We sell teaching and light-automation equipment to colleges, laboratories and small workshops from a catalogue. Customers keep asking for a small six-axis collaborative robot arm for handling, serving and inspection next to people.

1. It carries 3 kg, with a reach of 705 mm from the shoulder's centre to the tool face.
2. Anywhere in that reach the tool face must bear 60 N, which is the payload lifted at 1 g. It must hold that load with the power off.
3. Every joint runs at 180°/s. The base and the three wrist joints make a full turn each way; shoulder and elbow swing at least 110° each way.
4. It returns to a taught point within ±0.05 mm.
5. It weighs no more than 15 kg, so that one person can carry it to a bench.
6. The controller is in the base. Only a 48 V adapter stands beside it, and it draws about 160 W in normal work.
7. It bolts to a plain bench from above. The base, with its sockets but without plugs, stays within 330 x 280 mm.
8. It notices contact with a person, can be led by hand, and lets a trapped person be freed without motor power. No cables hang outside. ISO 10218-1 applies.
9. Protection is IP54: workshops have dust and splashes.
10. The tool face follows ISO 9409-1-50-4-M6, with 24 V at 1 A beside it on an eight-pole M8 socket.
11. A technician can change a brake or a joint's electronics with hand tools.
12. We expect 1,500 a year. Parts should cost under 4,500 dollars, for a list price below 12,000.

We have our own turning, milling, sheet-metal and assembly shops. Regular suppliers cover castings, forgings, extrusions, mouldings, rubber, gears, springs, surface treatment and circuit boards.

The designer's answer:

**What the shoulder has to lift**

I start with the arm stretched level, since that sizes everything behind it. Two links of 290 mm, each with an offset of 50 mm at the elbow, give 2 x √(290² + 50²) = 589 mm from shoulder to wrist. The tool face lies 103.5 mm further, so the lever on the shoulder axis is 692 mm. The wrist stands 136 mm to one side, so the reach in this pose is √(692² + 136²) = 705 mm. With axis 4 a quarter turn round, the 136 mm lie in the arm's plane and the lever is 294 + √(186² + 393.5²) = 730 mm.

There the payload asks 3 x 9.81 x 0.730 = 21.5 N m. I estimate 9 kg of links beyond the shoulder, at a mean lever of 0.40 m, which adds 35. That makes 56.5 N m standing still. With 60 N at the tool face it is 60 x 0.730 + 35 = 79 N m.

The links lie side by side. The alternative is a fork at each joint, which is stiffer, but its second cheek stops the forearm folding past the upper arm. The price of the side-by-side layout is twist: with axis 4 half a turn round, 60 N at 136 + 98 = 234 mm puts 14 N m on the upper arm.

**Two joint modules, three of each**

A planetary gearbox would be cheaper, but 3 arc minutes of play is 0.6 mm at 692 mm, against ±0.05 wanted. So I take strain wave gears at 100:1. For the large module, a 0.85 N m frameless motor gives 0.85 x 100 x 0.75 efficiency = 64 N m lasting, through a size 20 gear rated 64 mean and 107 peak. One of 0.75 N m is 1.5 mm shorter but lasts only at 56, and a gripper that holds the payload 50 mm further out already asks 56.5 + 1.5 = 58. The longer module still clears the upper arm's cover by over 2 mm. At 180°/s the motor turns at 3,000 rpm.

The elbow needs about 22 N m with the payload. The small module, with a size 14 gear, gives 14 lasting, so the elbow gets a large one too. At axis 4 the tool can stand √(136² + 103.5²) = 171 mm off the roll axis. Then 60 N asks 10 N m and the wrist's own weight about 3, which the small one covers with its peak of 28. The payload alone asks 5 + 3 = 8. A third size would save some weight at the elbow, but it would add a whole set of drawings and spares for one joint. The cost target decides for two.

Each output runs in one crossed roller bearing, 50 x 80 x 13 or 40 x 65 x 10, which takes tilt and thrust together. In the large module the gear's steel cup is screwed to the hub by eight M3 screws on a 24 mm circle. Bare, they hold 8 x 3.9 kN x 12 mm x 0.15 = 56 N m, less than the 79 N m load. A diamond-coated shim raises the friction to about 0.5, and the joint to 187.

For contact I could read motor current, but friction in a 100:1 gear hides a light touch. A sensor between each output and the next link reads the load itself. It has four pierced spokes in 7075 aluminium and two separate gauge bridges. One goes to the drive and the other to a monitor that reports on a second bus, so the two can be compared.

Spring-applied brakes of 0.8 and 0.25 N m hold 80 and 25 N m at the joint. A guarded button with two contacts feeds the brakes but not the motors, so one chosen axis can sink and free someone.

**Where the modules go**

A large module is 130 mm long from sensor face to drive board. The base is 130 mm high and must also hold three boards and a braking resistor, so joint 1 can't stand in it. I hang it output down in the column. Joint 4 hangs the same way in the forearm, because the elbow's neck is too short. Joint 4 then can't be screwed up from inside, so a turned coupling plugs into the neck and twelve radial screws close it under a silicone ring.

**Wires through a turning joint**

Full turns and no outside cables mean hollow joints. A stainless tube runs through each rotor, and its nylon lining leaves a bore of 10.45 mm (large) or 8.45 (small) for up to four cables. Slip rings would allow endless turning, which nobody asked for. The cores are pinched in rubber at both ends and laid half a turn each way, as slack. The same tube turns the output encoder's ring; at 19 bits one step is 0.008 mm at full reach.

**Skins, seams and heat**

The six links are hollow, curved and closed round their barrels. Milling them from solid wastes most of the block. Pressure die casting is quick, but its injection pressure breaks the sand cores that these rooms need. At 1,500 a year I choose gravity die casting in A356 with sand cores and 3.5 mm walls, machined only at seats, covers and holes. Strength isn't the limit: 30 N m on the forearm's narrowest tube is about 2 MPa. The upper arm's twist gives under 20 even if its slot ran full length; A356 yields in shear at about 45 as cast.

The upper arm's outer side is a flat deck with two windows, one for the drive of axis 3 and one to reach the cables, and a PC-ABS moulding covers it. Caps close shoulder, elbow and forearm. Foam gaskets are cut at 1.5 mm and squeezed to 1. V-seals bridge the 1 mm seams, and a lip seal keeps grease in at each output. At 160 W I leave out a fan, which would need a filtered opening. Each large drive sheds 4.5 W through a 3 mm plate and three aluminium posts into its motor case.

Module bodies are turned from 6061 tube or bar, since nearly every face that matters is round about one axis. Gears, motors, bearings, brakes, encoder rings and seals are bought.

**Building and opening it**

Each module is built and run in on the bench. The cup is meshed with its rigid ring in full view, and the cam enters last, turning slowly. The order is then base, column with joints 1 and 2, upper arm with joint 3, elbow, forearm with joints 4 and 5, wrist, joint 6, collar and flange. Controller and covers close it.

Drives 2, 3, 5 and 6 can be reached behind covers. For axes 1 and 4 the arm is parted at the joint and the module drawn out. Axis 1 is unscrewed from below, so the arm leaves the bench and the controller comes out first. Brake, encoders and drive then come off its tail with hex keys and a small nut driver.

**Against the brief**

- Reach: met, 705 mm.
- Payload: met on estimated weights, 56.5 N m against 64 lasting with the payload's centre at the tool face. Whether the closed column sheds the motor's heat is to be tested. A gripper that holds it 50 mm further out adds 1.5 N m. The controller caps the shoulder at 85 N m, which leaves 28.5 to gather speed with a full load at full reach.
- 60 N, power off: 79 N m against the brake's 80 and the gear's peak of 107. On estimated weights that is too narrow to call met by the brake alone. The gear's friction helps it, so it should slip only at 80 / 0.75 = 107 N m. A slipping brake drops the arm on someone, so this is to be tested with the castings, and a stronger brake fitted if it slips. With the motors on it isn't shown yet: 79 N m is too near the cap of 85 on estimated weights, and lasts only for a while, as the motor lasts at 64. The links must be weighed and the cap raised if need be; the drive board's 11 A allow 97. A cap of 60 would stop the arm on its brakes. Contact is to be tested at 85, or at the raised cap.
- Speed: the ratio gives 180°/s at 3,000 rpm; to be tested under load.
- Travel: met, ±360° at base and wrist, at least 130° at shoulder and elbow. There are no hard stops; the controller watches the limits. Cable life in twist is to be tested.
- Repeatability: to be tested.
- Mass: missed. I estimate 16.3 kg against 15, about 0.1 of it for the longer motors, and I know no cheap cure. Question to the buyer: is about 16.3 kg still acceptable for one person to carry?
- Supply and controller: met, 48 V with the controller in the base; 160 W to be tested.
- Bench space: met, 294 x 252 mm over sockets and flap, with four M6 bolts from above.
- Contact, hand guiding, release and ISO 10218-1: provided for, to be tested and assessed. No cables outside: met.
- IP54: to be tested.
- Tool face: met, four M6 on 50 mm, a 6 mm pin hole, a 31.5 mm recess 6 deep and a 63 mm register. The eight-pole M8 socket sits in the collar above it, and the board behind it is laid out for 24 V at 1 A.
- Service: hand tools suffice, but axes 1 and 4 mean parting the arm, and axis 5's boards must be tilted out past the cap's lugs, which is to be tested.
- Cost: not costed; the parts must be priced against 4,500 dollars before release. Two module sizes, cast links machined only at seats, covers and holes, and moulded covers serve it.

Two weak spots remain in the base. The surge diode on the power board may come close to its 150 °C limit, to be measured; if so, the board needs a larger one. On the main board the pendant's 24 V plug is the same type as the three network plugs, so only distance keeps them apart. It must get another type before release.

**Tests before release**

The test of the shoulder's brake and the contact test at the final cap hold up the release, since people work beside a raised arm.

design.py (build123d, millimetres) builds the pieces and their assembly, and ends with product, the parts list, where each made piece names the folder of its shop programs. Its other words: bodies: what moves as one, the first standing still; joins: how the copies of a body hold; joints: a tree, each at 0 in the pose drawn; couples: gears, screws, belts and cables; cables: drawn only; order: each copy with the way it comes from, and how far; show: about six seconds of the product at work; stands: false if it is held, hung or bolted down; mounted: what a wall, door or bench holds; yearly: how many are made in a year; spec: the ratings, loads, sizes and flows of such a product; drives: what moves each axis; tools: tool points with their payload; unit: two parts of one bought reducer or screw. Part 1 of 4:

FILE: design.py
"""Six-axis collaborative arm, 3 kg, 705 mm reach, with its controller in the base."""
import math
from bisect import bisect
from collections import defaultdict
from functools import cache
from itertools import accumulate
from math import atan2, cos, hypot, radians, sin, tan
from types import SimpleNamespace
from typing import NamedTuple

from build123d import *
from build123d import SkipClean


# ---- Axes ----
SHOULDER_HEIGHT = 344
UPPER_ARM = 290
ELBOW_OFFSET = 50
FOREARM = 290
WRIST_OFFSET = 136
TOOL_DROP = 103.5
SHOULDER_ANGLE, ELBOW_ANGLE, WRIST_ANGLE = 30, 60, 150
SEAM = 1  # running gap between two links

# ---- Outer shapes. Each link has its origin on its own joint axis and z along its length ----
WALL = 3.5  # castings
COVER_WALL = 2.5  # mouldings

BASE_HEIGHT = 130
BASE_ROWS = [(0, 124, 3.2), (35, 115, 3.1), (58, 107, 3), (72, 99, 2.8), (84, 89, 2.5), (100, 78, 2.2), (116, 69.5, 2), (BASE_HEIGHT, 64, 2)]  # height, half width, fullness
BOX_END, BOX_WIDTH, BOX_HEIGHT, BOX_CORNER, BOX_EDGE = -145, 122, 81, 16, 5  # connector box
BOLT_X, BOLT_Y, POCKET_R, POCKET_FLOOR = 80, 95, 14.5, 10
PORT_WIDTH, PORT_FLOOR, PORT_WALL, PORT_Z = 50, 9, -108, 30

COLUMN_FOOT = BASE_HEIGHT + SEAM - SHOULDER_HEIGHT
COLUMN_ROWS = [(COLUMN_FOOT, 64), (-185, 56.5), (-150, 50.5), (-105, 48), (-60, 49), (0, 46)]  # height, radius
BIG_BARREL = 54  # radius at the seams of axes 2 and 3
SHOULDER_SEAM, COLUMN_BACK, COLUMN_EDGE = -54, 46, 32

ARM_MIDDLE = -98  # the upper arm is widest in this plane
ARM_KNEE, ARM_BEND = 228, 108  # where the crank turns, and its radius
ARM_TURN = atan2(ELBOW_OFFSET, UPPER_ARM - ARM_KNEE)
ARM_WIDTHS = [(-10, 55), (0, 55), (65, 48), (120, 47), (185, 47), (265, 55.5), (300, 55.5)]  # station, half width
ARM_CROWNS = [(-10, 55), (0, 55), (120, 48), (200, 43.5), (UPPER_ARM, 41), (300, 41)]  # station, depth outside the widest plane
ARM_BELLY, ARM_FULLNESS = 36, 2.4  # depth inside the widest plane

ELBOW_SEAM, ELBOW_BACK, ELBOW_EDGE = -46, 53, 40
NECK_R, NECK_TOP, NECK_ROOT, RING_WIDTH = 44, 95, 86, 12  # the elbow's neck, where its blend ends, and its blue ring
NECK_LEAN = [(-60, 0), (-30, 2), (0, 16), (40, 41), (72, ELBOW_OFFSET), (NECK_TOP, ELBOW_OFFSET)]  # height, shift of the neck's middle

FOREARM_FOOT = NECK_TOP + SEAM - FOREARM
FOREARM_ROWS = [(FOREARM_FOOT, 43.5), (-130, 40), (-75, 39.5), (0, 43)]  # height, radius
FOREARM_LEAN = [(FOREARM_FOOT, 0), (-165, 0), (-75, 3), (0, 9)]  # height, shift toward the wrist
SMALL_BARREL = 43  # radius at the seam of axis 5
WRIST_SEAM, FOREARM_BACK, FOREARM_EDGE = -58, 64, 18

HEAD_FOOT, HEAD_TOP = -65, 80
HEAD_ROWS = [(HEAD_FOOT, 43), (-28, 44), (10, 43.5), (45, 42.7), (70, 41.3)]  # height, radius
HEAD_SPLIT, HEAD_SLANT = 19, 45  # where the cover's slanted seam crosses axis 6
HEAD_CROWN = [(40, 74), (37.6, 77), (37, HEAD_TOP)]  # radius, height
RIM_TOP, RIM_BORE, RIM_GAP, RIM_TURN = 85.5, 67, 44, -28  # the blue rim; the pad breaks it over this angle, in this direction
WELL_R, WELL_TOP_R = 28.5, 28.7  # holds the key board
COVER_POST, POST_CIRCLE, POST_SPOT, BRIDGE = 100, 68, (9, 1), (9, 3)  # the cover's three posts; their spot faces, across and deep; the arms of the bridge on them, wide and thick
COVER_RIBS, RIB_TONGUE, RIB_PLAY = (45, 135, 225, 315), (6, 1.5, 5), 0.3  # angles of the ribs that locate the cover; their ends in the casting, deep, thick and long
PAD_SKIRT, PAD_SQUEEZE = 76, 0.25  # foot of the skirt that seals the key pad in the well
RIM_CATCH, RIM_SLOT = 0.7, 1.4  # depth and height of the slot under the rim that the pad's foot is tucked into
KEY_CIRCLE, KEYS = 30, 4
COLLAR_D, COLLAR_FOOT, LIP_FOOT = 87, -90, -96
COLLAR_FLATS = [(270, 40), (210, 41)]  # angle, distance from the axis: drag button and tool socket
BUTTON_Z, TOOL_SOCKET_Z = -78, -80
COLLAR_WEB, COLLAR_ROOM, COLLAR_CIRCLE = -72, 70, 78
TOOL_D, TOOL_CIRCLE, TOOL_RECESS, TOOL_RECESS_DEPTH, TOOL_PIN = 63, 50, 31.5, 6, 6  # ISO 9409-1-50-4-M6

# ---- Covers, seals and the base's fittings ----
STOCK = 1.5  # cast on where a face is machined
RING_DEPTH, PLATE_DEPTH, LUG = 9, 6, 7  # thickness of a module's seat ring, of a sensor's plate and of a cap's lugs
GASKET, GASKET_SHEET = 1, 1.5  # closed-cell foam, as squeezed (a third) and as cut; it closes the longest cover with about 110 N
SOCKET_SEAL, SOCKET_SEAL_SHEET = 0.8, 1  # solid rubber under a socket's flange, as squeezed and as cut
SEAM_LIP = 0.25  # how far a seam seal's lip is bent back
DRAFT = 1.5
COVER_SEAM = -102  # the upper arm's deck
ARM_POSTS = [(-24, 76), (24, 76), (-22, 195), (26, 195)]  # x, z of the cover's screws
STUD_R, STUD_BALL, STUD_COLLAR, STUD_REACH = 47, 3.6, 2, 4  # a ball stud holds each end of the cover: from the joint's axis; its ball, its collar's height, and from collar to ball
CATCH, CATCH_FLANGE, CATCH_THROAT = (6, 7), (8, 0.8), 3  # the spring catch that takes it: thread and length; flange, across and thick; the spring's bore
ARM_STUDS = [(0, -STUD_R), (ELBOW_OFFSET + STUD_R * sin(ARM_TURN), UPPER_ARM + STUD_R * cos(ARM_TURN))]
ARM_SLOT, ARM_SLOT_Z, ARM_DIVIDE = (84, 36), 135, 220
PLATE, PLATE_X, PLATE_THICK, PLATE_LAND, BASE_FLANGE = (200, 156), -8, 3, 10, 8
PLATE_SCREWS = [(PLATE_X + x, y) for x in (-60, 0, 60) for y in (-73, 73)] + [(PLATE_X + x, 0) for x in (-95, 95)]
BASE_DOWELS = [(0, -100), (0, 100)]
PANEL, PANEL_Z, PANEL_THICK, PANEL_SEAT, PANEL_WINDOW = (106, 62), 41, 2, -140.5, (88, 50)
PANEL_SCREWS = [(x, y) for x in (-48.5, 48.5) for y in (-17, 17)]
PANEL_SOCKETS = {"Diagnosis socket": [(32, 13)], "Stop unit socket": [(32, -10)], "Network socket": [(4, 10), (-26, 10)]}  # as seen from outside
PANEL_BLOCKS = {"Supply inlet": ((5, -15), (24, 11), 3, 7.62), "Signal terminal": ((-26, -15), (30, 11), 8, 3.5)}  # place, cut-out, poles, pitch
SOCKETS = {"Diagnosis socket": (16, 20, 3, 15, 26, 12), "Stop unit socket": (16, 20, 15, 17, 17, 12), "Network socket": (20, 25, 3, 22, 9, 18), "Pendant socket": (22, 30, 4, 28, 13, 14)}  # thread; flange across, high; nose across, high; depth
BOARD = 1.6
JOINT_BOARD_D, BOARD_CIRCLE, SENSOR_BOARD_D, SENSOR_BOARD_CIRCLE = 56, 48, 36, 22
BASE_BOARDS = {"Power board": ((-52, -32), (76, 60)), "Safety board": ((-52, 34), (76, 56)), "Main board": ((34, 20), (80, 84))}  # middle, size
BASE_STANDOFF, BOARD_INSET, RESISTOR_AT, RESISTOR_HOLES = 8, 4, (34, -46), [(-20, -11.5), (20, 11.5)]
SHORT_STANDOFF, PLATE_STANDOFF, LONG_STANDOFF, BRAKE_EAR, SPACER, DRIVE_SPACER = 6, 9, 14, 2, 2, 3
HEAT_PLATE, HEAT_POST, HEAT_POST_CIRCLE = 3, (8, 27), 65  # thickness of the plate under a drive board; a large module's posts, across and long
GAP_PAD, GAP_PAD_R = (14, 14, 2.5), 17.5  # as cut; the bridge's transistors squeeze it by a fifth
ENCODER_DISC, READ_R, READ_HEIGHT = 34.5, 13.5, 1.3  # two tracks of 32 and 31 pole pairs; where their chip stands; from the board to the tracks, which leaves 0.4 of air
DISC_THICK, MOTOR_HUB, MOTOR_LIP, SET_SCREW = 2, (2.3, 3.4), 1, (2, 3)  # the motor ring's hub, wall and length; the lip that stops it on the shaft's end; its two set screws
OUTPUT_COLLAR, OUTPUT_LIP, COLLAR_SLIT, COLLAR_SCREW = (4, 3.5), 0.5, 0.3, (1.6, 5)  # the output ring's slit collar, wall and length; the lip that stops it on the tube's end
ROTOR_SHIM = 0.3  # chosen in steps of 0.02, for 0.02 to 0.04 of end float
LIMITER = (2.7, 3.6)  # brass sleeves that take the screws' force through a moulding
RELEASE_X, RELEASE_Z, RELEASE_THREAD, RELEASE_DEPTH = -125, 45, (12, 1), 16  # the brake release button, in the far wall of the connector box
BUTTON_THREAD = (8, 1)  # the drag button
EARTH_AT = (-94, 2)  # the earth post on the bottom plate
WELL_HOLE = 16  # the key board's plug passes the cover


# ---- The two joint modules. z runs toward the output, from the face that seats on the link ----
def module(**sizes):
    j = SimpleNamespace(**sizes)
    j.front = j.floor + j.bearing[2]  # the output bearing's front face
    j.brim = j.front + 1.5  # where the retainer seats on the gear housing
    j.hub_top = j.lid + 0.5
    j.boss = j.hub_top - 1.5  # where the sensor seats on the hub
    j.face = j.hub_top + 0.5 + j.sensor[3]  # where the next link seats on the sensor
    j.cup_face = j.floor - j.clamp_web
    j.nose = j.cup_face - 1  # rear face of the hub and of the bearing clamp
    j.ring_face = j.cup_face - j.cup_length
    j.ring_back = j.ring_face - j.ring[1]
    j.ledge = j.ring_face + j.ring[1]  # front of the ledge that takes the rigid ring's screws
    j.parting = j.ring_face - j.ring_pilot  # where the motor housing seats on the gear housing
    j.seal_floor = j.ring_back - 1 - j.shaft_seal[2]
    j.front_ball = j.seal_floor - 1 - j.ball[2]  # rear face of the front ball bearing
    j.stack = j.front_ball - 2.5 + j.nest[0]  # nest: how much further the front and the rear ball bearing reach in under the windings
    j.channel = j.stack + j.winding + 1
    j.rear = j.stack - j.motor[1] - j.winding - 1  # front face of the rear flange
    j.rear_boss = j.rear + j.nest[1]
    j.tail = j.rear_boss - j.ball[2] - 1.5
    j.rear_ball = j.rear_boss - j.ball[2] + ROTOR_SHIM  # rear face of the rear ball bearing
    j.encoder = j.tail - BRAKE_EAR - LONG_STANDOFF
    j.motor_track, j.output_track = j.encoder + READ_HEIGHT, j.encoder - BOARD - READ_HEIGHT  # the faces of the two encoder rings
    j.shaft_tail, j.tube_tail = j.motor_track + MOTOR_LIP, j.output_track - DISC_THICK - OUTPUT_COLLAR[1]  # the ends that they stop on
    j.tube_head = j.boss - 1.5  # stops under a lip in the hub
    j.plate = j.tail - HEAT_POST[1] if j.posts else j.encoder - BOARD - PLATE_STANDOFF  # front face of the heat plate
    j.driver = j.plate - HEAT_PLATE - DRIVE_SPACER
    j.lead_r = (j.motor[0] + j.motor[2]) / 4
    j.notch_r = j.lead_r + 1.3  # the motor's leads pass just outside the brake
    return j


BIG = module(name="Large", bearing=(50, 80, 13), rollers=64.3, floor=4, lid=22, flange=98, pilot=81, case=80, bolt=(4, 30, 90, 8), lid_screw=(3, 10, 4),  # thread, length, circle, count
             lip_seal=(56, 64, 3.5), sensor=(80, 61, 39, 8), spoke=(10, 5), sensor_pilot=2, window=58, hub_screw=(4, 18, 30, 8), rim_screw=(3, 10, 70, 8),  # sensor: outside, rim bore, hub, thickness
             gear=20, pitch_d=50.8, ring=(70, 7.5), ring_pilot=4, ring_screw=(3, 16, 62, 12), cup_length=21.5, cup_boss=(32, 16, 3.5), cup_screw=(3, 12, 24, 8), clamp_web=2.5,
             clamp_pilot=4.5, clamp_screw=(2.5, 12, 44, 8), shim_bore=63, posts=True, nest=(2.5, 2), tie_screw=(2.5, 45, 75, 4), circlip=(17, 16.2, 2.3, 3.8),  # circlip: shaft, groove, back, lugs
             motor=(70, 11.5, 51, 40), winding=5, rim=2, ball=(20, 32, 7), ball_name="6804", ball_split=23.8, shaft_seal=(20, 28, 4), shaft_end=18, flats=16.6, tube=12, rear_screw=(2.5, 10, 75, 2), pilot_relief=0, brake_d=56,
             motor_nm=0.85, gear_nm=(64, 107), brake_nm=0.8, rated=64, peak=85, grams=dict(outer=157, inner=113, ring=105, cup=50, cam=75, stack=102, windings=107, rotor=80, brake=120, disc=18, shim=0.6))
SMALL = module(name="Small", bearing=(40, 65, 10), rollers=52, floor=3, lid=17.5, flange=77, pilot=61, case=60, bolt=(3, 25, 71, 6), lid_screw=(2.5, 8, 3),
               lip_seal=(45, 53, 3), sensor=(64, 47, 29, 6), spoke=(7.5, 3.5), sensor_pilot=1.5, window=46, hub_screw=(3, 14, 22, 6), rim_screw=(2.5, 8, 56, 6),
               gear=14, pitch_d=35.6, ring=(50, 6), ring_pilot=3.5, ring_screw=(3, 12, 44, 6), cup_length=18.5, cup_boss=(23, 11, 3), cup_screw=(3, 12, 17, 6), clamp_web=2,
               clamp_pilot=4, clamp_screw=(2.5, 10, 34, 6), shim_bore=52, posts=False, nest=(0, 0), tie_screw=(2.5, 40, 55, 4), circlip=(13, 12.4, 2, 3.4),
               motor=(50, 8, 35, 26), winding=4, rim=1.6, ball=(15, 24, 5), ball_name="6802", ball_split=17.9, shaft_seal=(15, 21, 3), shaft_end=13.5, flats=12.7, tube=10, rear_screw=(2.5, 10, 55, 2), pilot_relief=4, brake_d=42,
               motor_nm=0.25, gear_nm=(14, 36), brake_nm=0.25, rated=14, peak=28, grams=dict(outer=88, inner=62, ring=42, cup=18, cam=27, stack=42, windings=44, rotor=31, brake=70, disc=9, shim=0.3))
FIT, SLIDE, CLOSE = 0.03, 0.07, 0.005  # clearance of a pilot, of one that is slid home, and of a ball bearing's push fit
RING_PLAY, HEAD_CHANNEL = 0.02, (7, 3.5)  # clearance of the rigid ring in its two pilots; the room for its screws' heads, wide and deep
SHIELD_GRIP = 0.01  # the rear flange's pilot is tight, and its screws draw it in
CUP_WASHER, FRICTION_SHIM, BEARING_SHIM = 1.5, 0.15, 0.2
CUP_RIM = 1  # wall of the hub's rim that centres the cup
BUSH, TUBE_WALL, LINER = 6, 0.5, 0.25  # length of the bush that steadies the cable tube; wall of the tube, and of its lining
CIRCLIP, CIRCLIP_GROOVE, SHAFT_NOSE, CAM_LEAD = 1, 1.1, 2.5, 0.7  # DIN 471; how far the shaft stands out of the cam; the cone that leads the cam onto its seat
GRIP_CONE, GRIP_SQUEEZE, GRIP_PINCH = (13, 11.5, 3), 0.8, 0.3  # a sensor's mouth, across at both ends and deep; a cable grip is so much over its seat, and its holes so much under the cables
GAUGE = (1.5, 0.1, 4)  # along the spoke, thick, high
SEAT_DOWEL, SENSOR_DOWEL = (3, 8), (2, 6)  # they clock a module in its link, and its sensor to hub and link
LEAD_ANGLE, LEAD_NOTCH, LEAD_SLEEVE, LEAD_FLAT = 315, (4, 12.5), 6, 27  # where the motor's leads leave; their notch, deep and wide; length of the sleeve in it; the flat on the boards that they pass
COUPLING_D, COUPLING_FOOT, COUPLING_TOP, RING_SCREW_Z, RING_SEAT = 74, 85, 93, 90, 84  # axis 4 is closed by radial screws under the blue ring
RADIAL_SCREWS, KEY_PIN_PROUD = 12, 1.5


def radial_plug(r, angle, inward=False):
    return round(r * cos(radians(angle)), 1), round(r * sin(radians(angle)), 1), (angle + 180 * inward) % 360


# Plugs: x and y of the mouth on the board, and the angle at which the cable leaves it (None: straight off the board)
DRIVE_PLUGS = {"bore power": radial_plug(12, 78, True), "bore bus": radial_plug(11.3, 262, True), "bore aux": radial_plug(10, 8, True), "sensor": (-9.6, -2.3, 0),
               "link power": (-17.7, 9.6, 180), "link aux": (-23, -2, 180), "link bus": (-17.4, -11, 180),
               "motor": radial_plug(24, LEAD_ANGLE), "brake": radial_plug(25.4, 268), "encoder": radial_plug(25.4, 25), "keys": (5, 23.6, None)}  # in the module's frame
THERMISTOR_PLUG = radial_plug(25.4, 340)  # on the encoder board
SENSOR_PLUGS = {"drive": (-6.5, 7, 311), "gauges": radial_plug(15.4, 240)}
TOOL_PLUGS = {"aux": (0, -11.5, 90), "bus": (0, 11.5, 270), "button": (14.5, -14.5, 315), "socket": (-16.3, -12.2, 217)}
BASE_PLUGS = {"Power board": {"inlet": (-29, 6), "arm": (35.5, 8.5, 0), "resistor": (29, -12), "safety": (-14, 24), "aux": (12, 24), "user": (23, 24)},
              "Safety board": {"stop unit": (-30, -10), "inputs": (-30, 10), "power": (-2, -22), "main": (31, 0), "pendant": (4, 22), "release": (-16, 22)},
              "Main board": {"safety": (-34, 26), "arm": (-14, -35), "network": (-34, -20), "tool network": (-34, -5), "diagnosis": (-34, 10), "pendant": (14, -35), "terminal": (0, 35), "user": (-25, -35)}}
# What runs through each bore: the cable's diameter, its place in the bore, and its colour
LANES = {"power": (3, (0, 1.6), "red plastic"), "bus": (3, (0, -1.6), "green plastic"), "aux": (2, (2.4, 0), "orange plastic"), "sensor": (1.2, (-2.4, 0), "yellow plastic")}

UP, DOWN, LEFT, RIGHT = (0, 0, 1), (0, 0, -1), (0, 1, 0), (0, -1, 0)


def facing(origin, toward, side=(1, 0, 0)):
    return Plane(origin, x_dir=side, z_dir=toward).location


# Where each link stands
AT_COLUMN = Pos(0, 0, SHOULDER_HEIGHT)
AT_ARM = AT_COLUMN * Rot(0, SHOULDER_ANGLE, 0)
AT_ELBOW = AT_ARM * Pos(ELBOW_OFFSET, 0, UPPER_ARM) * Rot(0, -ELBOW_ANGLE, 0)
AT_FOREARM = AT_ELBOW * Pos(-ELBOW_OFFSET, 0, FOREARM)
AT_WRIST = AT_FOREARM * Rot(0, 180 - WRIST_ANGLE, 0) * Pos(0, -WRIST_OFFSET, 0)

# Each module's seat in the link that houses it (SEAT), and the same place in the link that its output holds (OUT)
BASE_SEAT, SHOULDER_SEAT, ELBOW_SEAT, ROLL_SEAT, TOOL_SEAT = BASE_HEIGHT - BIG.sensor_pilot + BIG.face, -64, -29, COUPLING_TOP + SMALL.face, -43
SEAT = {1: facing((0, 0, BASE_SEAT - SHOULDER_HEIGHT), DOWN, RIGHT), 2: facing((0, SHOULDER_SEAT, 0), RIGHT, UP),
        3: facing((ELBOW_OFFSET, ELBOW_SEAT, UPPER_ARM), LEFT, (sin(ARM_TURN), 0, cos(ARM_TURN))),
        4: facing((0, 0, ROLL_SEAT - FOREARM), DOWN, RIGHT), 5: facing((0, WRIST_SEAM, 0), RIGHT, UP), 6: facing((0, 0, TOOL_SEAT), DOWN, RIGHT)}
OUT = {1: facing((0, 0, BASE_SEAT), DOWN, RIGHT), 2: facing((0, SHOULDER_SEAT, 0), RIGHT, UP), 3: facing((0, ELBOW_SEAT, 0), LEFT, UP),
       4: facing((-ELBOW_OFFSET, 0, ROLL_SEAT), DOWN, RIGHT), 5: facing((0, WRIST_OFFSET + WRIST_SEAM, 0), RIGHT, UP), 6: facing((0, 0, TOOL_SEAT), DOWN, RIGHT)}

# The three caps: seat, radius of the pocket, of the rim, of the opening and of the screws, angle of the first screw
CAPS = {"Shoulder": SimpleNamespace(at=facing((0, 30, 0), LEFT), r=44, rim=43.8, opening=40.5, screws=37.5, start=0),
        "Elbow": SimpleNamespace(at=facing((0, 29, 0), LEFT), r=44, rim=43.8, opening=40.5, screws=37.5, start=90),
        "Forearm": SimpleNamespace(at=facing((0, 51, 0), LEFT), r=50, rim=38.3, opening=33.5, screws=32.5, start=30)}
POST_FOOT = TOOL_SEAT + RING_DEPTH - POST_SPOT[1]
WELL_FLOOR = POST_FOOT + COVER_POST + BRIDGE[1] + COVER_WALL
CAP_FOOT, CAP_FLOOR, CAP_NOTCH = 1.2, 3.3, 5  # the bosses' feet enter the lugs, and the screws bear this high; width of the forearm cap's notches
AT_PORT = Pos(0, PORT_WALL, PORT_Z) * Rot(90 - DRAFT, 0, 0)
AT_RELEASE = Pos(RELEASE_X, BOX_WIDTH / 2 - RELEASE_Z * tan(radians(DRAFT)), RELEASE_Z) * Rot(DRAFT - 90, 0, 0)
AT_PANEL = facing((PANEL_SEAT, 0, PANEL_Z), (-1, 0, 0), RIGHT)
SPLIT = Plane((0, 0, HEAD_SPLIT), x_dir=(1, 0, 0), z_dir=(0, -sin(radians(HEAD_SLANT)), cos(radians(HEAD_SLANT))))


# ---------------------------------------------------------------- Sculpted skins
# A link's shape is barrels and posts joined by blends. It is given as the distance of a point from its surface,
# so that the skin (0) and the room inside (-wall) are lofted through the same sections and the wall stays even.

def curve(rows):
    """A fair curve through (station, size) rows that never overshoots them."""
    xs, ys = zip(*rows)
    rates = [(b[1] - a[1]) / (b[0] - a[0]) for a, b in zip(rows, rows[1:])]
    slopes = [rates[0], *(2 * p * q / (p + q) if p * q > 0 else 0 for p, q in zip(rates, rates[1:])), rates[-1]]

    def at(x):
        if not xs[0] < x < xs[-1]:
            end = 0 if x <= xs[0] else -1
            return ys[end] + slopes[end] * (x - xs[end])
        k = bisect(xs, x) - 1
        step = xs[k + 1] - xs[k]
        return hermite(ys[k], slopes[k] * step, ys[k + 1], slopes[k + 1] * step, (x - xs[k]) / step)
    return at


def hermite(start, leaving, end, arriving, t):
    return start * ((1 + 2 * t) * (1 - t) ** 2) + leaving * (t * (1 - t) ** 2) + end * (t * t * (3 - 2 * t)) + arriving * (t * t * (t - 1))


def ease(value, start, end):
    return hermite(0, 0, 1, 0, min(max((value - start) / (end - start), 0), 1))


def rounded(side, end, radius):
    """Two faces that meet in a rounded edge."""
    return hypot(max(side + radius, 0), max(end + radius, 0)) + min(max(side, end) + radius, 0) - radius


def blend(one, other, reach):
    """Two bodies that flow into each other."""
    return min(one, other) - max(reach - abs(one - other), 0) ** 3 / (6 * reach * reach + 1e-9)


def column_shape(x, y, z, radius=curve(COLUMN_ROWS)):
    barrel = rounded(hypot(x, z) - BIG_BARREL, y - COLUMN_BACK, COLUMN_EDGE)
    post = rounded(hypot(x, y) - radius(z), z - 25, 35)
    return blend(barrel, post, 5 + 25 * ease(y, SHOULDER_SEAM - 3, -25) * ease(y, SHOULDER_SEAM, SHOULDER_SEAM + 3))


def crank_distance(x, z):
    """From the upper arm's middle line: straight, an arc, and straight on to the elbow."""
    start = ARM_KNEE - ARM_BEND * tan(ARM_TURN / 2)
    if z <= start:
        return hypot(x, min(z, 0))
    if atan2(z - start, ARM_BEND - x) < ARM_TURN:
        return abs(hypot(ARM_BEND - x, z - start) - ARM_BEND)
    x, z = x - ELBOW_OFFSET, z - UPPER_ARM
    return hypot(x * cos(ARM_TURN) - z * sin(ARM_TURN), max(x * sin(ARM_TURN) + z * cos(ARM_TURN), 0))


def upper_arm_shape(x, y, z, width=curve(ARM_WIDTHS), crown=curve(ARM_CROWNS)):
    half, deep = width(z), crown(z) if y < ARM_MIDDLE else ARM_BELLY
    u, v = crank_distance(x, z) / half + 1e-9, abs(y - ARM_MIDDLE) / deep
    size = (u ** ARM_FULLNESS + v ** ARM_FULLNESS) ** (1 / ARM_FULLNESS)
    limb = (size - 1) / hypot((u / size) ** (ARM_FULLNESS - 1) / half, (v / size) ** (ARM_FULLNESS - 1) / deep)
    if z < UPPER_ARM / 2:
        off, along, seam, widest = hypot(x, z), z, SHOULDER_SEAM - SEAM, width(0)
    else:
        off, along, seam, widest = hypot(x - ELBOW_OFFSET, z - UPPER_ARM), (ELBOW_OFFSET - x) * sin(ARM_TURN) + (UPPER_ARM - z) * cos(ARM_TURN), ELBOW_SEAM - SEAM, width(UPPER_ARM)
    neck = rounded(off - BIG_BARREL - (widest - BIG_BARREL) * (seam - y) / (seam - ARM_MIDDLE), ARM_MIDDLE - 22 - y, 26)
    return blend(limb, neck, (6 + 14 * ease(y, seam + 2, seam - 16)) * ease(y, ARM_MIDDLE + 4, ARM_MIDDLE + 34) * ease(along, -25, 35))


def elbow_shape(x, y, z, lean=curve(NECK_LEAN)):
    barrel = rounded(hypot(x, z) - BIG_BARREL + 0.02 * (hypot(y, 3) + ELBOW_SEAM), y - ELBOW_BACK, ELBOW_EDGE)
    slant = hypot(1, (lean(z + 4) - lean(z - 4)) / 8)
    neck = rounded(hypot((x + lean(z)) / slant, y * (1 + 0.12 * ease(z, 85, 20))) - NECK_R, -z - 35, NECK_R)
    return blend(barrel, neck, (2 + 30 * ease(y, ELBOW_SEAM - 4, -15) * ease(y, ELBOW_SEAM, ELBOW_SEAM + 3)) * ease(z, NECK_ROOT, 60))


def forearm_shape(x, y, z, radius=curve(FOREARM_ROWS), lean=curve(FOREARM_LEAN)):
    barrel = rounded(hypot(x, z) - SMALL_BARREL + 0.03 * (y - WRIST_SEAM), y - FOREARM_BACK, FOREARM_EDGE)
    post = rounded(hypot(x, y + lean(z)) - radius(z), z - 10, 30)
    return blend(barrel, post, 42 * ease(y, WRIST_SEAM, -30))


def wrist_shape(x, y, z, radius=curve(HEAD_ROWS)):
    seam = WRIST_OFFSET + WRIST_SEAM - SEAM
    head = rounded(hypot(x, y) - radius(z), (z - y - HEAD_SPLIT) * cos(radians(HEAD_SLANT)) - 16, 14)
    neck = rounded(hypot(x, z) - SMALL_BARREL, -y - 12, 25)
    return blend(head, neck, 22 * ease(y, seam, seam - 12) * ease(y, -12, 36))


def hoop(centre, heading, radius, side=(1, 0, 0)):
    return Plane(centre, x_dir=side, z_dir=heading), radius


def onto(shape, point, wall=0, plane=None):
    """The nearest point on the shape, or wall inside it; within the plane, if one is given."""
    x, y, z = point
    for _ in range(12):
        here = shape(x, y, z)
        if abs(here + wall) < 2e-4:
            break
        slope = [(shape(*p) - here) / 1e-3 for p in ((x + 1e-3, y, z), (x, y + 1e-3, z), (x, y, z + 1e-3))]
        if plane:
            slope = list(Vector(slope) - plane.z_dir * plane.z_dir.dot(Vector(slope)))
        step = (here + wall) / max(sum(s * s for s in slope), 0.5)
        x, y, z = x - step * slope[0], y - step * slope[1], z - step * slope[2]
    return x, y, z


def divided(line, count):
    """The line divided into steps that grow finer toward its end, where a neck turns in to its seam."""
    run = [0, *accumulate(math.dist(a, b) + 1e-9 for a, b in zip(line, line[1:]))]
    spots = [(bisect(run, s := run[-1] * (k / count + 0.6 * (k / count) ** 5 * (1 - k / count))) - 1, s) for k in range(1, count)]
    return [line[0], *(tuple(a + (b - a) * (s - run[i]) / (run[i + 1] - run[i]) for a, b in zip(line[i], line[i + 1])) for i, s in spots), line[-1]]


def skin(shape, hoops, steps, wall=0, start=0, around=44):
    """A smooth tube from the first hoop to the last: it starts as a mitred pipe and is faired onto the shape, or wall inside it."""
    turns = [radians(start) + math.tau * (k + 0.3) / around for k in range(around)]
    rings = [[Vector(onto(shape, plane.from_local_coords((r * cos(a), r * sin(a), 0)), wall, plane)) for a in turns] for plane, r in hoops]
    lines = [[tuple(p)] for p in rings[0]]
    for (plane, _), starts, ends, count in zip(hoops, rings, rings[1:], steps):
        for line, a, b in zip(lines, starts, ends):
            line += divided([tuple(a), tuple(a + plane.z_dir * plane.z_dir.dot(b - a) * 0.98), tuple(b)], count)[1:]
    for _ in range(8):
        lines = [divided([line[0], *(onto(shape, [(a + 2 * b + c) / 4 for a, b, c in zip(*trio)], wall) for trio in zip(lines[k - 1][1:-1], line[1:-1], lines[(k + 1) % around][1:-1])), line[-1]], sum(steps))
                 for k, line in enumerate(lines)]
    sections = list(zip(*lines))
    sections[1:-1] = [[onto(shape, p, wall) for p in row] for row in sections[1:-1]]
    side = Shell.make_loft([ring_through(row, 3e-7) for row in sections]).face()
    return Solid(Shell([side, Face(ring_through(sections[0])), Face(ring_through(sections[-1]))])).fix()


def ring_through(points, gap=0):
    """A smooth ring. Left open by a hair, it keeps its start and its sense in a loft."""
    way = (Vector(points[1]) - Vector(points[-1])) * (2 / 3) - (Vector(points[2]) - Vector(points[-2])) / 12
    return Wire([Edge.make_spline([*points, Vector(points[0]) - way.normalized() * gap], [way, way], parameters=list(range(len(points) + 1)), scale=False)])


@cache
def column_skin(wall=0):
    return skin(column_shape, [hoop((0, 0, COLUMN_FOOT), UP, 64), hoop((0, 0, -105), UP, 48), hoop((0, SHOULDER_SEAM, 0), RIGHT, BIG_BARREL)], (14, 26), wall)


@cache
def upper_arm_skin(wall=0):
    return skin(upper_arm_shape, [hoop((0, SHOULDER_SEAM - SEAM, 0), RIGHT, BIG_BARREL), hoop((0, ARM_MIDDLE, 85), UP, 42), hoop((3, ARM_MIDDLE, 195), (0.2, 0, 1), 42, (1, 0, -0.2)),
                                  hoop((ELBOW_OFFSET, ELBOW_SEAM - SEAM, UPPER_ARM), LEFT, BIG_BARREL, (cos(ARM_TURN), 0, -sin(ARM_TURN)))], (21, 11, 23), wall, start=90)


@cache
def elbow_skin(wall=0):
    return skin(elbow_shape, [hoop((-ELBOW_OFFSET, 0, NECK_TOP), DOWN, NECK_R), hoop((0, ELBOW_SEAM, 0), RIGHT, BIG_BARREL, (3, 0, 2))], (34,), wall)


@cache
def forearm_skin(wall=0):
    return skin(forearm_shape, [hoop((0, 0, FOREARM_FOOT), UP, 43.5), hoop((0, WRIST_SEAM, 0), RIGHT, SMALL_BARREL)], (46,), wall)


@cache
def wrist_skin(wall=0):
    return skin(wrist_shape, [hoop((0, 0, HEAD_FOOT), UP, 43), hoop((0, WRIST_OFFSET + WRIST_SEAM - SEAM, 0), LEFT, SMALL_BARREL)], (46,), wall)


@cache
def base_skin(wall=0, around=48):
    half, full = curve([r[:2] for r in BASE_ROWS]), curve([r[::2] for r in BASE_ROWS])
    sections = []
    for z in (BASE_HEIGHT * k / 20 for k in range(21)):
        a, n = half(z) - wall * hypot(1, (half(z + 3) - half(z - 3)) / 6), full(z)
        ways = [(cos(t), sin(t)) for t in (math.tau * (k + 0.3) / around for k in range(around))]
        points = [(u * (r := a / (abs(u) ** n + abs(v) ** n) ** (1 / n)), v * r, z) for u, v in ways]
        sections.append(Wire([Edge.make_spline(points, periodic=True, parameters=list(range(around + 1)))]))
    return Solid.make_loft(sections)


# ---------------------------------------------------------------- Features that many pieces share
PITCH = {1.6: 0.35, 2: 0.4, 2.5: 0.45, 3: 0.5, 4: 0.7, 6: 1}
CLEARANCE = {1.6: 1.8, 2.5: 2.9, 3: 3.4, 4: 4.5, 6: 6.6}
HEAD = {1.6: 3, 2.5: 4.5, 3: 5.5, 4: 7}
ON_FLOOR = (Align.CENTER, Align.CENTER, Align.MIN)


class Holes(NamedTuple):
    """A pattern of holes that enter at height z and run down (way -1) or up (way 1)."""
    kind: str  # drilled (through), blind, reamed, flat (a counterbore), tapped (blind) or tapped through
    d: float
    spots: list
    z: float
    depth: float
    way: int = -1

    @property
    def drilled(self):
        return self.depth + 3 * PITCH[self.d] if self.kind == "tapped" else self.depth


def circle_of(diameter, count, start=0.0):
    return [(diameter / 2 * cos(a), diameter / 2 * sin(a)) for a in (radians(start + 360 * k / count) for k in range(count))]


def polar(r, angle, z):
    return r * cos(radians(angle)), r * sin(radians(angle)), z


def pattern(screw, half_step=False):
    return circle_of(screw[2], screw[3], 180 / screw[3] if half_step else 0)


def drum(d, z0, z1, at=Location(), top_d=None):
    """A cylinder, or a cone with draft, between two heights of a frame."""
    plane = Plane(at * Pos(0, 0, min(z0, z1)))
    low, high = (d, top_d) if z0 < z1 else (top_d, d)
    return Solid.make_cone(low / 2, high / 2, abs(z1 - z0), plane) if top_d else Solid.make_cylinder(d / 2, abs(z1 - z0), plane)


def block(x0, x1, y0, y1, z0, z1):
    return Solid.make_box(x1 - x0, y1 - y0, z1 - z0, Plane((x0, y0, z0)))


def drafted(d, z0, z1, at=Location(), degrees=1.0):
    return drum(d, z0, z1, at, d - 2 * abs(z1 - z0) * tan(radians(degrees)))


def bores(patterns, at=Location()):
    """What the patterns take out. Threads are plain at their major diameter, with the tap drill running on under a blind one."""
    out = []
    for h in patterns:
        for spot in h.spots:
            bore = drum(h.d, h.z, h.z + h.way * h.depth, at * Pos(*spot))
            out.append(bore.fuse(drum(h.d - PITCH[h.d], h.z, h.z + h.way * h.drilled, at * Pos(*spot))) if h.kind == "tapped" else bore)
    return out


def chamfered(profile):
    """(radius, z) corners; a third number breaks that corner by so much."""
    out = []
    for before, corner, after in zip(profile[-1:] + profile[:-1], profile, profile[1:] + profile[:1]):
        if len(corner) == 2:
            out.append(corner)
        else:
            out += [tuple(c + (n - c) * corner[2] / math.dist(corner[:2], near[:2]) for c, n in zip(corner[:2], near)) for near in (before, after)]
    return out


def turned(profile, *patterns):
    """A profile revolved about z, and its holes."""
    with BuildPart() as piece:
        with BuildSketch(Plane.XZ):
            with BuildLine():
                Polyline(*chamfered(profile), close=True)
            make_face()
        revolve(axis=Axis.Z)
        for holes in patterns:
            add(bores([holes]), mode=Mode.SUBTRACT)
    return piece.part


def ring(bore, outside, z0, z1, edge=0.3):
    return turned([(bore / 2, z0, edge), (outside / 2, z0, edge), (outside / 2, z1, edge), (bore / 2, z1, edge)])


# ---------------------------------------------------------------- Joint module: made pieces
JOINT_BOARD_SPOTS, HEAT_POST_SPOTS = circle_of(BOARD_CIRCLE, 3), circle_of(HEAT_POST_CIRCLE, 3)


def lid_spots(j):
    return circle_of(j.bolt[2], j.lid_screw[2], 180 / j.bolt[3])


def rear_spots(j):
    return circle_of(j.rear_screw[2], j.rear_screw[3], 30)


def tie_spots(j):
    return circle_of(j.tie_screw[2], j.tie_screw[3], 75)


def dowel_spots(j):
    return SimpleNamespace(seat=circle_of(j.bolt[2], 1, 540 / j.bolt[3]), hub=circle_of(j.sensor[2] - 4.6, 1, 360 / j.hub_screw[3]), rim=circle_of(j.rim_screw[2], 1, 360 / j.rim_screw[3]))


def dowel_hole(dowel, spots, z, way=-1):
    """Slides over the half of a dowel that stands out."""
    return Holes("blind", dowel[0] + 0.1, spots, z, dowel[1] / 2 + 1, way)


def seat_dowel(j):
    return dowel_hole(SEAT_DOWEL, dowel_spots(j).seat, 0)


def rim_dowel(j):
    return dowel_hole(SENSOR_DOWEL, dowel_spots(j).rim, j.face, 1)


def gear_housing(j):
    """Holds the output bearing in its flange and the rigid ring at its tail; its pilot centres the module in the link.
    The ring goes over the cup from the tail, and is screwed on from there before the cam enters."""
    seat, cup, room, pilot = j.bearing[1] / 2, j.pitch_d / 2 + 1.3, j.case / 2 - 4, (j.pilot - SLIDE) / 2
    profile = [(cup, j.ring_face), (cup, j.ledge, 0.3), (room, j.ledge), (room, j.ring_face + 14), (seat - 4, j.ring_face + 17), (seat - 4, j.floor), (seat, j.floor), (seat, j.brim, 0.4),
               (j.flange / 2, j.brim, 0.4), (j.flange / 2, 0, 0.4), (pilot, 0), (pilot, -8), (j.case / 2, -9.5), (j.case / 2, j.parting, 0.3), (j.ring[0] / 2, j.parting, 0.3), (j.ring[0] / 2, j.ring_face)]
    return profile, [Holes("drilled", CLEARANCE[j.bolt[0]], pattern(j.bolt), j.brim, j.brim), Holes("tapped", j.lid_screw[0], lid_spots(j), j.brim, 7.5), Holes("reamed", SEAT_DOWEL[0], dowel_spots(j).seat, j.brim, j.brim),
                     Holes("tapped through", j.ring_screw[0], pattern(j.ring_screw), j.ring_face, j.ledge - j.ring_face, 1), Holes("tapped", j.tie_screw[0], tie_spots(j), j.parting, 6.8, 1)]


def bearing_retainer(j):
    """It seats solid on the housing, and its spigot presses the split outer ring shut through a shim chosen for 0.03 of squeeze; the lip seal sits in its bore."""
    seal, seat, spigot = j.lip_seal[1] / 2, (j.bearing[1] - FIT) / 2, j.front + BEARING_SHIM
    profile = [(seal, spigot, 0.4), (seal, j.lid - 0.8), (j.lip_seal[0] / 2 + 1, j.lid - 0.8), (j.lip_seal[0] / 2 + 1, j.lid), (j.flange / 2, j.lid, 0.4), (j.flange / 2, j.brim, 0.4), (seat, j.brim), (seat, spigot, 0.3)]
    thick = j.lid - j.brim
    return profile, [Holes("drilled", CLEARANCE[j.bolt[0]], pattern(j.bolt), j.lid, thick), Holes("drilled", CLEARANCE[j.lid_screw[0]], lid_spots(j), j.lid, thick)]


def output_hub(j):
    """Takes the cup at its nose and the sensor's boss at its face; it stands in the inner ring and runs in the lip seal. Its holes are blind, so no grease passes."""
    seat, land, boss, cup, bore = j.bearing[0] / 2, j.lip_seal[0] / 2, j.sensor[2] / 2, j.cup_boss[0] / 2, j.tube / 2 + 0.025
    foot, recess, socket, lip = j.floor + j.clamp_pilot + 0.3, j.cup_face + FRICTION_SHIM, j.boss - FRICTION_SHIM, j.tube / 2 - TUBE_WALL
    profile = [(bore, recess, 0.4), (bore, j.tube_head), (lip, j.tube_head), (lip, socket, 0.3), (boss, socket), (boss, j.hub_top, 0.3), (land, j.hub_top, 0.6), (land, j.front, 0.3), (seat, j.front), (seat, foot, 0.5),
               (cup + CUP_RIM, foot), (cup + CUP_RIM, j.nose, 0.3), (cup, j.nose, 0.3), (cup, recess)]
    return profile, [Holes("tapped", j.hub_screw[0], pattern(j.hub_screw, True), socket, j.hub_screw[1] - (j.face - socket) + 1), dowel_hole(SENSOR_DOWEL, dowel_spots(j).hub, socket),
                     Holes("tapped", j.cup_screw[0], pattern(j.cup_screw), recess, 8.5, 1), Holes("tapped", j.clamp_screw[0], pattern(j.clamp_screw), foot, j.clamp_pilot + 3, 1)]


def bearing_clamp(j):
    """Its screws draw the inner ring against the hub's shoulder; it stays 0.3 clear of the hub, whatever the ring's width.
    They are tightened to 0.9 N m, about 2 kN each; its long pilot keeps it from dishing, and its webs under 330 MPa."""
    seat, bore, top, screw = (j.bearing[0] - FIT) / 2, j.cup_boss[0] / 2 + CUP_RIM + 0.2, j.floor + j.clamp_pilot, j.clamp_screw[0]
    profile = [(bore, j.nose, 0.3), (bore, top, 0.3), (seat, top, 0.4), (seat, j.floor), (j.lip_seal[0] / 2, j.floor, 0.3), (j.lip_seal[0] / 2, j.nose, 0.3)]
    return profile, [Holes("drilled", CLEARANCE[screw], pattern(j.clamp_screw), j.nose, top - j.nose, 1), Holes("flat", HEAD[screw] + 0.5, pattern(j.clamp_screw), j.nose, screw + 0.2, 1)]


def torque_sensor(j):
    """Hub and rim, joined by four pierced spokes that carry the strain gauges. The cone in its mouth closes the cable grip."""
    outside, hub, back, rim = (j.sensor[0] - SLIDE) / 2, (j.sensor[2] - FIT) / 2, j.face - j.sensor[3], j.rim_screw[0]
    bore, (mouth, throat, deep) = j.tube / 2 - 0.25, GRIP_CONE
    profile = [(bore, j.boss, 0.4), (bore, j.face - deep - throat / 2 + bore), *[(throat / 2, j.face - deep)] * (bore < throat / 2), (mouth / 2, j.face), (outside, j.face, 0.4), (outside, back, 0.3), (hub, back), (hub, j.boss, 0.4)]
    return profile, [Holes("drilled", CLEARANCE[j.hub_screw[0]], pattern(j.hub_screw, True), j.face, j.face - j.boss), Holes("drilled", CLEARANCE[rim], pattern(j.rim_screw, True), j.face, j.sensor[3]),
                     Holes("drilled", j.spoke[1], circle_of((j.sensor[1] + j.sensor[2]) / 2, 4), j.face, j.sensor[3]), Holes("tapped through", 2.5, circle_of(SENSOR_BOARD_CIRCLE, 2), j.face, j.face - j.boss),
                     Holes("flat", HEAD[rim] + 0.5, pattern(j.rim_screw, True), back, rim + 0.2, 1),
                     Holes("reamed", SENSOR_DOWEL[0], dowel_spots(j).hub, j.face, j.face - j.boss), Holes("reamed", SENSOR_DOWEL[0], dowel_spots(j).rim, j.face, j.sensor[3])]


WINDOW_CORNER = 3.5


def sensor_windows(j):
    with BuildSketch() as windows:
        Circle(j.sensor[1] / 2)
        Circle(j.sensor[2] / 2 + 0.5, mode=Mode.SUBTRACT)
        Rectangle(j.sensor[0], j.spoke[0], mode=Mode.SUBTRACT)
        Rectangle(j.spoke[0], j.sensor[0], mode=Mode.SUBTRACT)
        fillet(windows.vertices(), WINDOW_CORNER)
    return windows.sketch


def gauge_frames(j, flank):
    """One bridge: on a straight flank of each spoke, beside its hole, y outward. The sides alternate, so a torque stretches two gauges and shortens two.
    Each channel has a bridge of its own, on flank 1 or -1."""
    along = math.sqrt((j.sensor[2] / 2 + 0.5 + WINDOW_CORNER) ** 2 - (j.spoke[0] / 2 + WINDOW_CORNER) ** 2) + 0.8
    return [Rot(0, 0, 180 - 90 * k) * Pos(along, side * j.spoke[0] / 2, j.face - j.sensor[3] / 2) * Rot(0, 0, 90 - 90 * side) for k, side in enumerate((flank, -flank) * 2)]


def motor_housing(j):
    """Its pilot is on the rigid ring, and four tie screws hold it to the gear housing. It holds the shaft seal, the front ball bearing and the bonded stator."""
    stator, ball, seal, lip = j.motor[0] / 2 + 0.025, (j.ball[1] + CLOSE) / 2, j.shaft_seal[1] / 2, j.ball_split / 2 + 0.8
    step = [(winding_channel(j)[1] / 2, z) for z in (j.stack, j.front_ball) if j.stack < j.front_ball]
    profile = [(j.ring[0] / 2, j.parting, 0.3), (j.case / 2, j.parting, 0.3), (j.case / 2, j.rear - 2, 0.3), (stator, j.rear - 2, 0.3), (stator, j.stack), *step,
               (ball, j.front_ball, 0.4), (ball, j.seal_floor - 1), (lip, j.seal_floor - 1), (lip, j.seal_floor), (seal, j.seal_floor), (seal, j.ring_back - 1, 0.4), (j.ring[0] / 2, j.ring_back - 1)]
    return profile, [Holes("drilled", CLEARANCE[j.tie_screw[0]], tie_spots(j), j.parting, j.parting - j.rear + 2), Holes("tapped", j.rear_screw[0], rear_spots(j), j.rear - 2, 6.5, 1)]


def head_channel(j):
    """Inner and outer diameter of the room for the heads of the rigid ring's screws."""
    return j.ring[0] - 2 * HEAD_CHANNEL[0] - 0.1, j.ring[0] - 0.1


def winding_channel(j):
    """Inner and outer diameter of the room for the front end winding."""
    return j.ball[1] + 5, j.motor[0] - 2 * j.rim + 1

def rear_flange(j):
    """Its lip stops the rear ball bearing through a shim, as the motor housing's shoulder stops the front one, so the cam's thrust meets a bearing either way.
    It carries the brake, the boards' standoffs and a large module's heat posts."""
    ball, lip, pilot = (j.ball[1] + CLOSE) / 2, j.ball_split / 2 + 0.8, j.motor[0] / 2 + 0.025 + SHIELD_GRIP / 2
    boss = [(ball + 2.5, j.rear_boss, 0.3), (ball + 2.5, j.rear)] * (j.rear_boss > j.rear)
    profile = [(ball, j.rear_boss, 0.4), *boss, (pilot, j.rear, 0.4), (pilot, j.rear - 2), (j.case / 2, j.rear - 2, 0.3), (j.case / 2, j.tail, 0.4), (lip, j.tail, 0.3), (lip, j.tail + 1.5), (ball, j.tail + 1.5)]
    posts = [Holes("tapped through", 3, HEAT_POST_SPOTS, j.tail, j.rear - j.tail, 1)] * j.posts
    passing = [Holes("drilled", CLEARANCE[screw[0]], spots, j.tail, j.rear - 2 - j.tail, 1) for screw, spots in ((j.rear_screw, rear_spots(j)), (j.tie_screw, tie_spots(j)))]
    return profile, [*passing, Holes("tapped through", 2.5, JOINT_BOARD_SPOTS, j.tail, j.rear - j.tail, 1), *posts]


def lead_notch(j):
    """Outline of the notch for the motor's leads; it is open to the rim."""
    deep, wide = LEAD_NOTCH
    with BuildSketch() as notch:
        with PolarLocations(j.notch_r - deep / 2, 1, LEAD_ANGLE):
            RectangleRounded(j.case / 2, wide, deep / 2, align=(Align.MIN, Align.CENTER))
    return notch.sketch


def shaft_seats(j):
    """Radii of the ground seats: cam, ball bearings, magnet ring and tail."""
    return j.shaft_end / 2 + 0.01, j.ball[0] / 2 + 0.005, (j.motor[3] - FIT) / 2, (j.shaft_end - FIT) / 2


def rotor_shaft(j):
    """Cam seat, two bearing seats, the drum for the bonded magnet ring, and the tail for brake disc and encoder ring.
    The cam's seat is ground 0.02 tight and centres it; two flats drive it, and a shoulder and a circlip take its 135 N of thrust."""
    bore, collar, (end, seat, rotor, tail) = j.tube / 2 + 0.5, j.ball_split / 2 - 0.3, shaft_seats(j)
    stop, rear, top = j.stack - j.motor[1] - 2, j.rear_ball + j.ball[2], j.ring_face + SHAFT_NOSE
    return [(bore, top, 0.3), (j.circlip[0] / 2, top, 0.3), (j.circlip[0] / 2, j.ring_face), (end, j.ring_face - CAM_LEAD), (end, j.ring_back + 0.5), (seat, j.ring_back + 0.5, 0.3), (seat, j.front_ball), (collar, j.front_ball),
            (collar, stop + 7), (rotor, stop + 7, 0.5), (rotor, stop), (rotor + 1.5, stop), (rotor + 1.5, rear + 0.6), (collar, rear + 0.6), (collar, rear), (seat, rear), (seat, j.tail + 0.5, 0.3),
            (tail, j.tail + 0.5), (tail, j.shaft_tail, 0.3), (bore, j.shaft_tail, 0.2)], []


def shaft_flats(j):
    """From the end to the shoulder: those that drive the cam, and those that drive the brake disc and the encoder ring."""
    return (j.ring_face + SHAFT_NOSE, j.ring_back + 0.5), (j.shaft_tail, j.tail + 0.5)


def from_drawing(drawing):
    profile, patterns = drawing
    return turned(profile, *patterns)


def make_gear_housing(j):
    return from_drawing(gear_housing(j))


def make_bearing_retainer(j):
    return from_drawing(bearing_retainer(j))


def make_output_hub(j):
    return from_drawing(output_hub(j))


def make_bearing_clamp(j):
    return from_drawing(bearing_clamp(j))


def make_rotor_shaft(j):
    with BuildPart() as shaft:
        add(from_drawing(rotor_shaft(j)))
        add(sleeve(j.circlip[1], j.shaft_end, j.ring_face, j.ring_face + CIRCLIP_GROOVE), mode=Mode.SUBTRACT)
        for end, shoulder in shaft_flats(j):
            with BuildSketch(Plane.XY.offset(shoulder)):
                with PolarLocations(j.flats / 2, 2, 90):
                    Rectangle(j.shaft_end, j.shaft_end, align=(Align.MIN, Align.CENTER))
            extrude(amount=end - shoulder, mode=Mode.SUBTRACT)
    return shaft.part


def make_torque_sensor(j):
    with BuildPart() as sensor:
        add(from_drawing(torque_sensor(j)))
        extrude(Pos(0, 0, j.face) * sensor_windows(j), -j.sensor[3], mode=Mode.SUBTRACT)
    return sensor.part


def make_motor_housing(j):
    with BuildPart() as housing:
        add(from_drawing(motor_housing(j)))
        for (inner, outer), mouth, floor in ((winding_channel(j), j.front_ball, j.channel), (head_channel(j), j.ring_back - 1, j.ring_back - HEAD_CHANNEL[1])):
            with BuildSketch(Plane.XY.offset(mouth)):
                Circle(outer / 2)
                Circle(inner / 2, mode=Mode.SUBTRACT)
            extrude(amount=floor - mouth, mode=Mode.SUBTRACT)
    return housing.part


def make_rear_flange(j):
    """The small one's pilot is notched down to its shoulder at the standoffs' threads, so the tap raises no burr on the fit."""
    with BuildPart() as flange:
        add(from_drawing(rear_flange(j)))
        extrude(Pos(0, 0, j.tail) * lead_notch(j), j.rear - j.tail, mode=Mode.SUBTRACT)
        if j.pilot_relief:
            with BuildSketch(Plane.XY.offset(j.rear)):
                with PolarLocations((BOARD_CIRCLE + j.pilot_relief) / 2, len(JOINT_BOARD_SPOTS)):
                    SlotCenterToCenter(j.pilot_relief, j.pilot_relief)
            extrude(amount=-2, mode=Mode.SUBTRACT)
    return flange.part


def make_cup_washer(j):
    with BuildPart() as washer:
        with BuildSketch():
            Circle(j.cup_boss[0] / 2)
            Circle(j.tube / 2 + 0.4, mode=Mode.SUBTRACT)
            with Locations(*pattern(j.cup_screw)):
                Circle(CLEARANCE[j.cup_screw[0]] / 2, mode=Mode.SUBTRACT)
        extrude(amount=CUP_WASHER)
    return washer.part


def make_cable_tube(j):
    """Shields the cables from the rotor and turns the output encoder's ring. It is faced to length, as its ends set that ring's air gap."""
    with BuildPart() as tube:
        with BuildSketch(Plane.XY.offset(j.tube_tail)):
            Circle(j.tube / 2)
            Circle(j.tube / 2 - TUBE_WALL, mode=Mode.SUBTRACT)
        extrude(amount=j.tube_head - j.tube_tail)
    return tube.part


def joint_disc():
    """Outline of the boards and the plate behind a motor, with a flat where its leads pass."""
    with BuildSketch() as disc:
        Circle(JOINT_BOARD_D / 2)
        with PolarLocations(LEAD_FLAT, 1, LEAD_ANGLE):
            Rectangle(10, JOINT_BOARD_D, align=(Align.MIN, Align.CENTER), mode=Mode.SUBTRACT)
    return disc.sketch


def heat_plate_blank(j):
    with BuildSketch() as outline:
        add(joint_disc())
        if j.posts:
            with PolarLocations(HEAT_POST_CIRCLE / 2 - HEAT_POST[0] / 2, 3):
                SlotCenterToCenter(HEAT_POST[0], HEAT_POST[0])
    return flat(outline.sketch, HEAT_PLATE, (SENSOR_HOLE, [(0, 0)]))


def heat_plate_holes(j):
    if j.posts:
        return [Holes("drilled", CLEARANCE[3], HEAT_POST_SPOTS, HEAT_PLATE, HEAT_PLATE), Holes("tapped through", 2.5, JOINT_BOARD_SPOTS, HEAT_PLATE, HEAT_PLATE)]
    return [Holes("drilled", CLEARANCE[2.5], JOINT_BOARD_SPOTS, HEAT_PLATE, HEAT_PLATE)]


def make_heat_plate(j):
    """It takes the bridge's heat through a gap pad, and holds the fixed end of the cables that twist in the bore.
    A large one leads 4.5 W down three aluminium posts into the motor's case, which keeps the board within 25 K of it; a small one only spreads 2 W."""
    with BuildPart() as plate:
        add(heat_plate_blank(j))
        add(bores(heat_plate_holes(j)), mode=Mode.SUBTRACT)
    return plate.part


def roll_coupling():
    """Screwed to the sensor of axis 4; it is drawn in that module's frame. A pin keys it in the elbow's neck, and twelve radial screws draw the neck's wall
    tight onto it: their friction alone holds 64 N m of bending and 129 of torque, against 30 and 33."""
    j, foot = SMALL, ROLL_SEAT - COUPLING_FOOT
    profile = [(j.window / 2, j.face, 0.4), (j.sensor[0] / 2, j.face), (j.sensor[0] / 2, j.face - j.sensor_pilot, 0.3), ((COUPLING_D - FIT) / 2, j.face - j.sensor_pilot, 0.4), ((COUPLING_D - FIT) / 2, foot, 0.6), (j.window / 2, foot, 0.4)]
    return profile, [Holes("tapped through", j.rim_screw[0], pattern(j.rim_screw, True), j.face, foot - j.face, 1), rim_dowel(j)]


def radial_frame(radius, angle=0):
    """At the height of the screws of axis 4, in that module's frame, z outward."""
    return Rot(0, 0, angle) * Pos(radius, 0, ROLL_SEAT - RING_SCREW_Z) * Rot(0, 90, 0)


def radial_frames(radius):
    return [radial_frame(radius, 360 * (k + 0.5) / RADIAL_SCREWS) for k in range(RADIAL_SCREWS)]


RADIAL_THREAD, KEY_PIN_HOLE = Holes("tapped", 3, [(0, 0)], 0, 6), Holes("reamed", SEAT_DOWEL[0], [(0, 0)], 0, (COUPLING_D - SMALL.window) / 2 + 0.5)


def make_roll_coupling():
    with BuildPart() as coupling:
        add(from_drawing(roll_coupling()))
        add([bore for at in radial_frames(COUPLING_D / 2) for bore in bores([RADIAL_THREAD], at)], mode=Mode.SUBTRACT)
        add(bores([KEY_PIN_HOLE], radial_frame(COUPLING_D / 2)), mode=Mode.SUBTRACT)
    return coupling.part


# ---------------------------------------------------------------- Joint module: bought parts
def make_roller_outer(j):
    r, mid, half = j.rollers / 2, j.floor + j.bearing[2] / 2, j.bearing[2] * 0.26
    return turned([(r + 0.4, j.floor), (j.bearing[1] / 2, j.floor, 0.6), (j.bearing[1] / 2, j.front, 0.6), (r + 0.4, j.front), (r + 0.4, mid + half - 0.4), (r + half, mid), (r + 0.4, mid - half + 0.4)])


def make_roller_inner(j):
    """The inner ring, with the crossed rollers drawn as one band"""
    r, mid, half = j.rollers / 2, j.floor + j.bearing[2] / 2, j.bearing[2] * 0.26 - 0.1
    return turned([(j.bearing[0] / 2, j.floor, 0.6), (r - 1.2, j.floor), (r - 1.2, mid - half + 0.6), (r, mid - half), (r + half, mid), (r, mid + half), (r - 1.2, mid + half - 0.6), (r - 1.2, j.front), (j.bearing[0] / 2, j.front, 0.6)])


def make_ball_outer(j):
    """The outer ring, with its balls and shields."""
    return turned([(j.ball_split / 2 + 0.3, 0), (j.ball[1] / 2, 0, 0.3), (j.ball[1] / 2, j.ball[2], 0.3), (j.ball_split / 2 + 0.3, j.ball[2])])


def make_ball_inner(j):
    return turned([(j.ball[0] / 2, 0, 0.3), (j.ball_split / 2, 0), (j.ball_split / 2, j.ball[2]), (j.ball[0] / 2, j.ball[2], 0.3)])


def sleeve(bore, outside, z0, z1):
    return turned([(bore / 2, z0), (outside / 2, z0), (outside / 2, z1), (bore / 2, z1)])


def make_bearing_shim(j):
    """DIN 988"""
    return sleeve(j.shim_bore, j.bearing[1] - 0.2, j.front, j.front + BEARING_SHIM)


def make_rotor_shim(j):
    return sleeve(j.ball[1] - 4, j.ball[1] - 0.2, j.rear_ball - ROTOR_SHIM, j.rear_ball)


def friction_shim(bore, outside, z, *holes):
    with BuildPart() as shim:
        add(sleeve(bore, outside - 0.2, z, z + FRICTION_SHIM))
        add(bores([Holes("drilled", d, spots, z, FRICTION_SHIM, 1) for d, spots in holes]), mode=Mode.SUBTRACT)
    return shim.part


def make_friction_shim(j):
    """With it the cup's screws hold 187 N m (large) or 99 (small); bare faces would slip at 56 or 30."""
    return friction_shim(j.cup_boss[1], j.cup_boss[0], j.cup_face, (CLEARANCE[j.cup_screw[0]], pattern(j.cup_screw)))


def make_sensor_shim(j):
    """With it the sensor's hub screws hold 400 N m (large) or 128 (small); bare faces would slip at 122 or 39."""
    return friction_shim(j.tube + 1, j.sensor[2], j.boss - FRICTION_SHIM, (CLEARANCE[j.hub_screw[0]], pattern(j.hub_screw, True)), (SENSOR_DOWEL[0] + 0.2, dowel_spots(j).hub))


def make_tube_bush(j):
    """In the rotor shaft's nose: it steadies the cable tube, and keeps the gear's grease from the brake and the encoders."""
    return sleeve(j.tube + 0.15, j.tube + 0.95, j.ring_face + 2 - BUSH, j.ring_face + 2)


def make_tube_liner(j):
    """It runs from grip to grip, so the cables touch no metal as they twist. Its bore, 10.45 or 8.45, passes each plug of theirs in turn."""
    outside = j.tube - 2 * TUBE_WALL - 0.05
    return sleeve(outside - 2 * LINER, outside, j.tube_tail - OUTPUT_LIP, j.face - GRIP_CONE[2])


def make_lead_sleeve():
    """It keeps the motor's leads, side by side, off the edges of their notch."""
    deep, wide = LEAD_NOTCH
    with BuildPart() as grommet:
        with BuildSketch():
            SlotOverall(wide - 0.05, deep - 0.05, rotation=90)
            SlotOverall(wide - 2.3, deep - 2.3, rotation=90, mode=Mode.SUBTRACT)
        extrude(amount=LEAD_SLEEVE)
    return grommet.part


def make_gap_pad():
    with BuildPart() as pad:
        Box(*GAP_PAD, align=ON_FLOOR)
    return pad.part


def make_strain_gauge():
    with BuildPart() as gauge:
        Box(*GAUGE, align=(Align.CENTER, Align.MIN, Align.CENTER))
    return gauge.part


def make_seal(size):
    """As sold: its lip is 0.3 under the shaft, and its rubber rim 0.15 over the bore. Its open side, at z = 0, faces the grease."""
    bore, outside, width = (size[0] - 0.3) / 2, (size[1] + 0.15) / 2, size[2]
    return turned([(outside, 0, 0.3), (outside, width, 0.3), (bore + 0.6, width), (bore, 0.8), (bore + 0.8, 0.4), (bore + 1.3, width - 1), (outside - 0.9, width - 1), (outside - 0.9, 0)])


def make_rigid_ring(j):
    """The fine teeth are drawn as smooth faces"""
    return turned([(j.pitch_d / 2 + 0.05, j.ring_back), ((j.ring[0] - RING_PLAY) / 2, j.ring_back, 0.5), ((j.ring[0] - RING_PLAY) / 2, j.ring_face, 0.5), (j.pitch_d / 2 + 0.05, j.ring_face, 0.3)],
                  Holes("drilled", CLEARANCE[j.ring_screw[0]], pattern(j.ring_screw), j.ring_face, j.ring[1]))


def make_flexspline(j):
    r, boss, bore, top, low = j.pitch_d / 2 - 0.15, (j.cup_boss[0] - FIT) / 2, j.cup_boss[1] / 2, j.nose - 1, j.cup_face - j.cup_boss[2]
    return turned([(bore, j.cup_face), (boss, j.cup_face, 0.3), (boss, top), (r - 0.3, top, 1.5), (r - 0.3, j.ring_face + 0.6), (r, j.ring_face), (r, j.ring_back, 0.2), (r - 0.8, j.ring_back, 0.3), (r - 0.8, top - 0.5, 1.3), (boss, top - 0.5), (boss, low), (bore, low)],
                  Holes("drilled", CLEARANCE[j.cup_screw[0]], pattern(j.cup_screw), j.cup_face, j.cup_boss[2]))
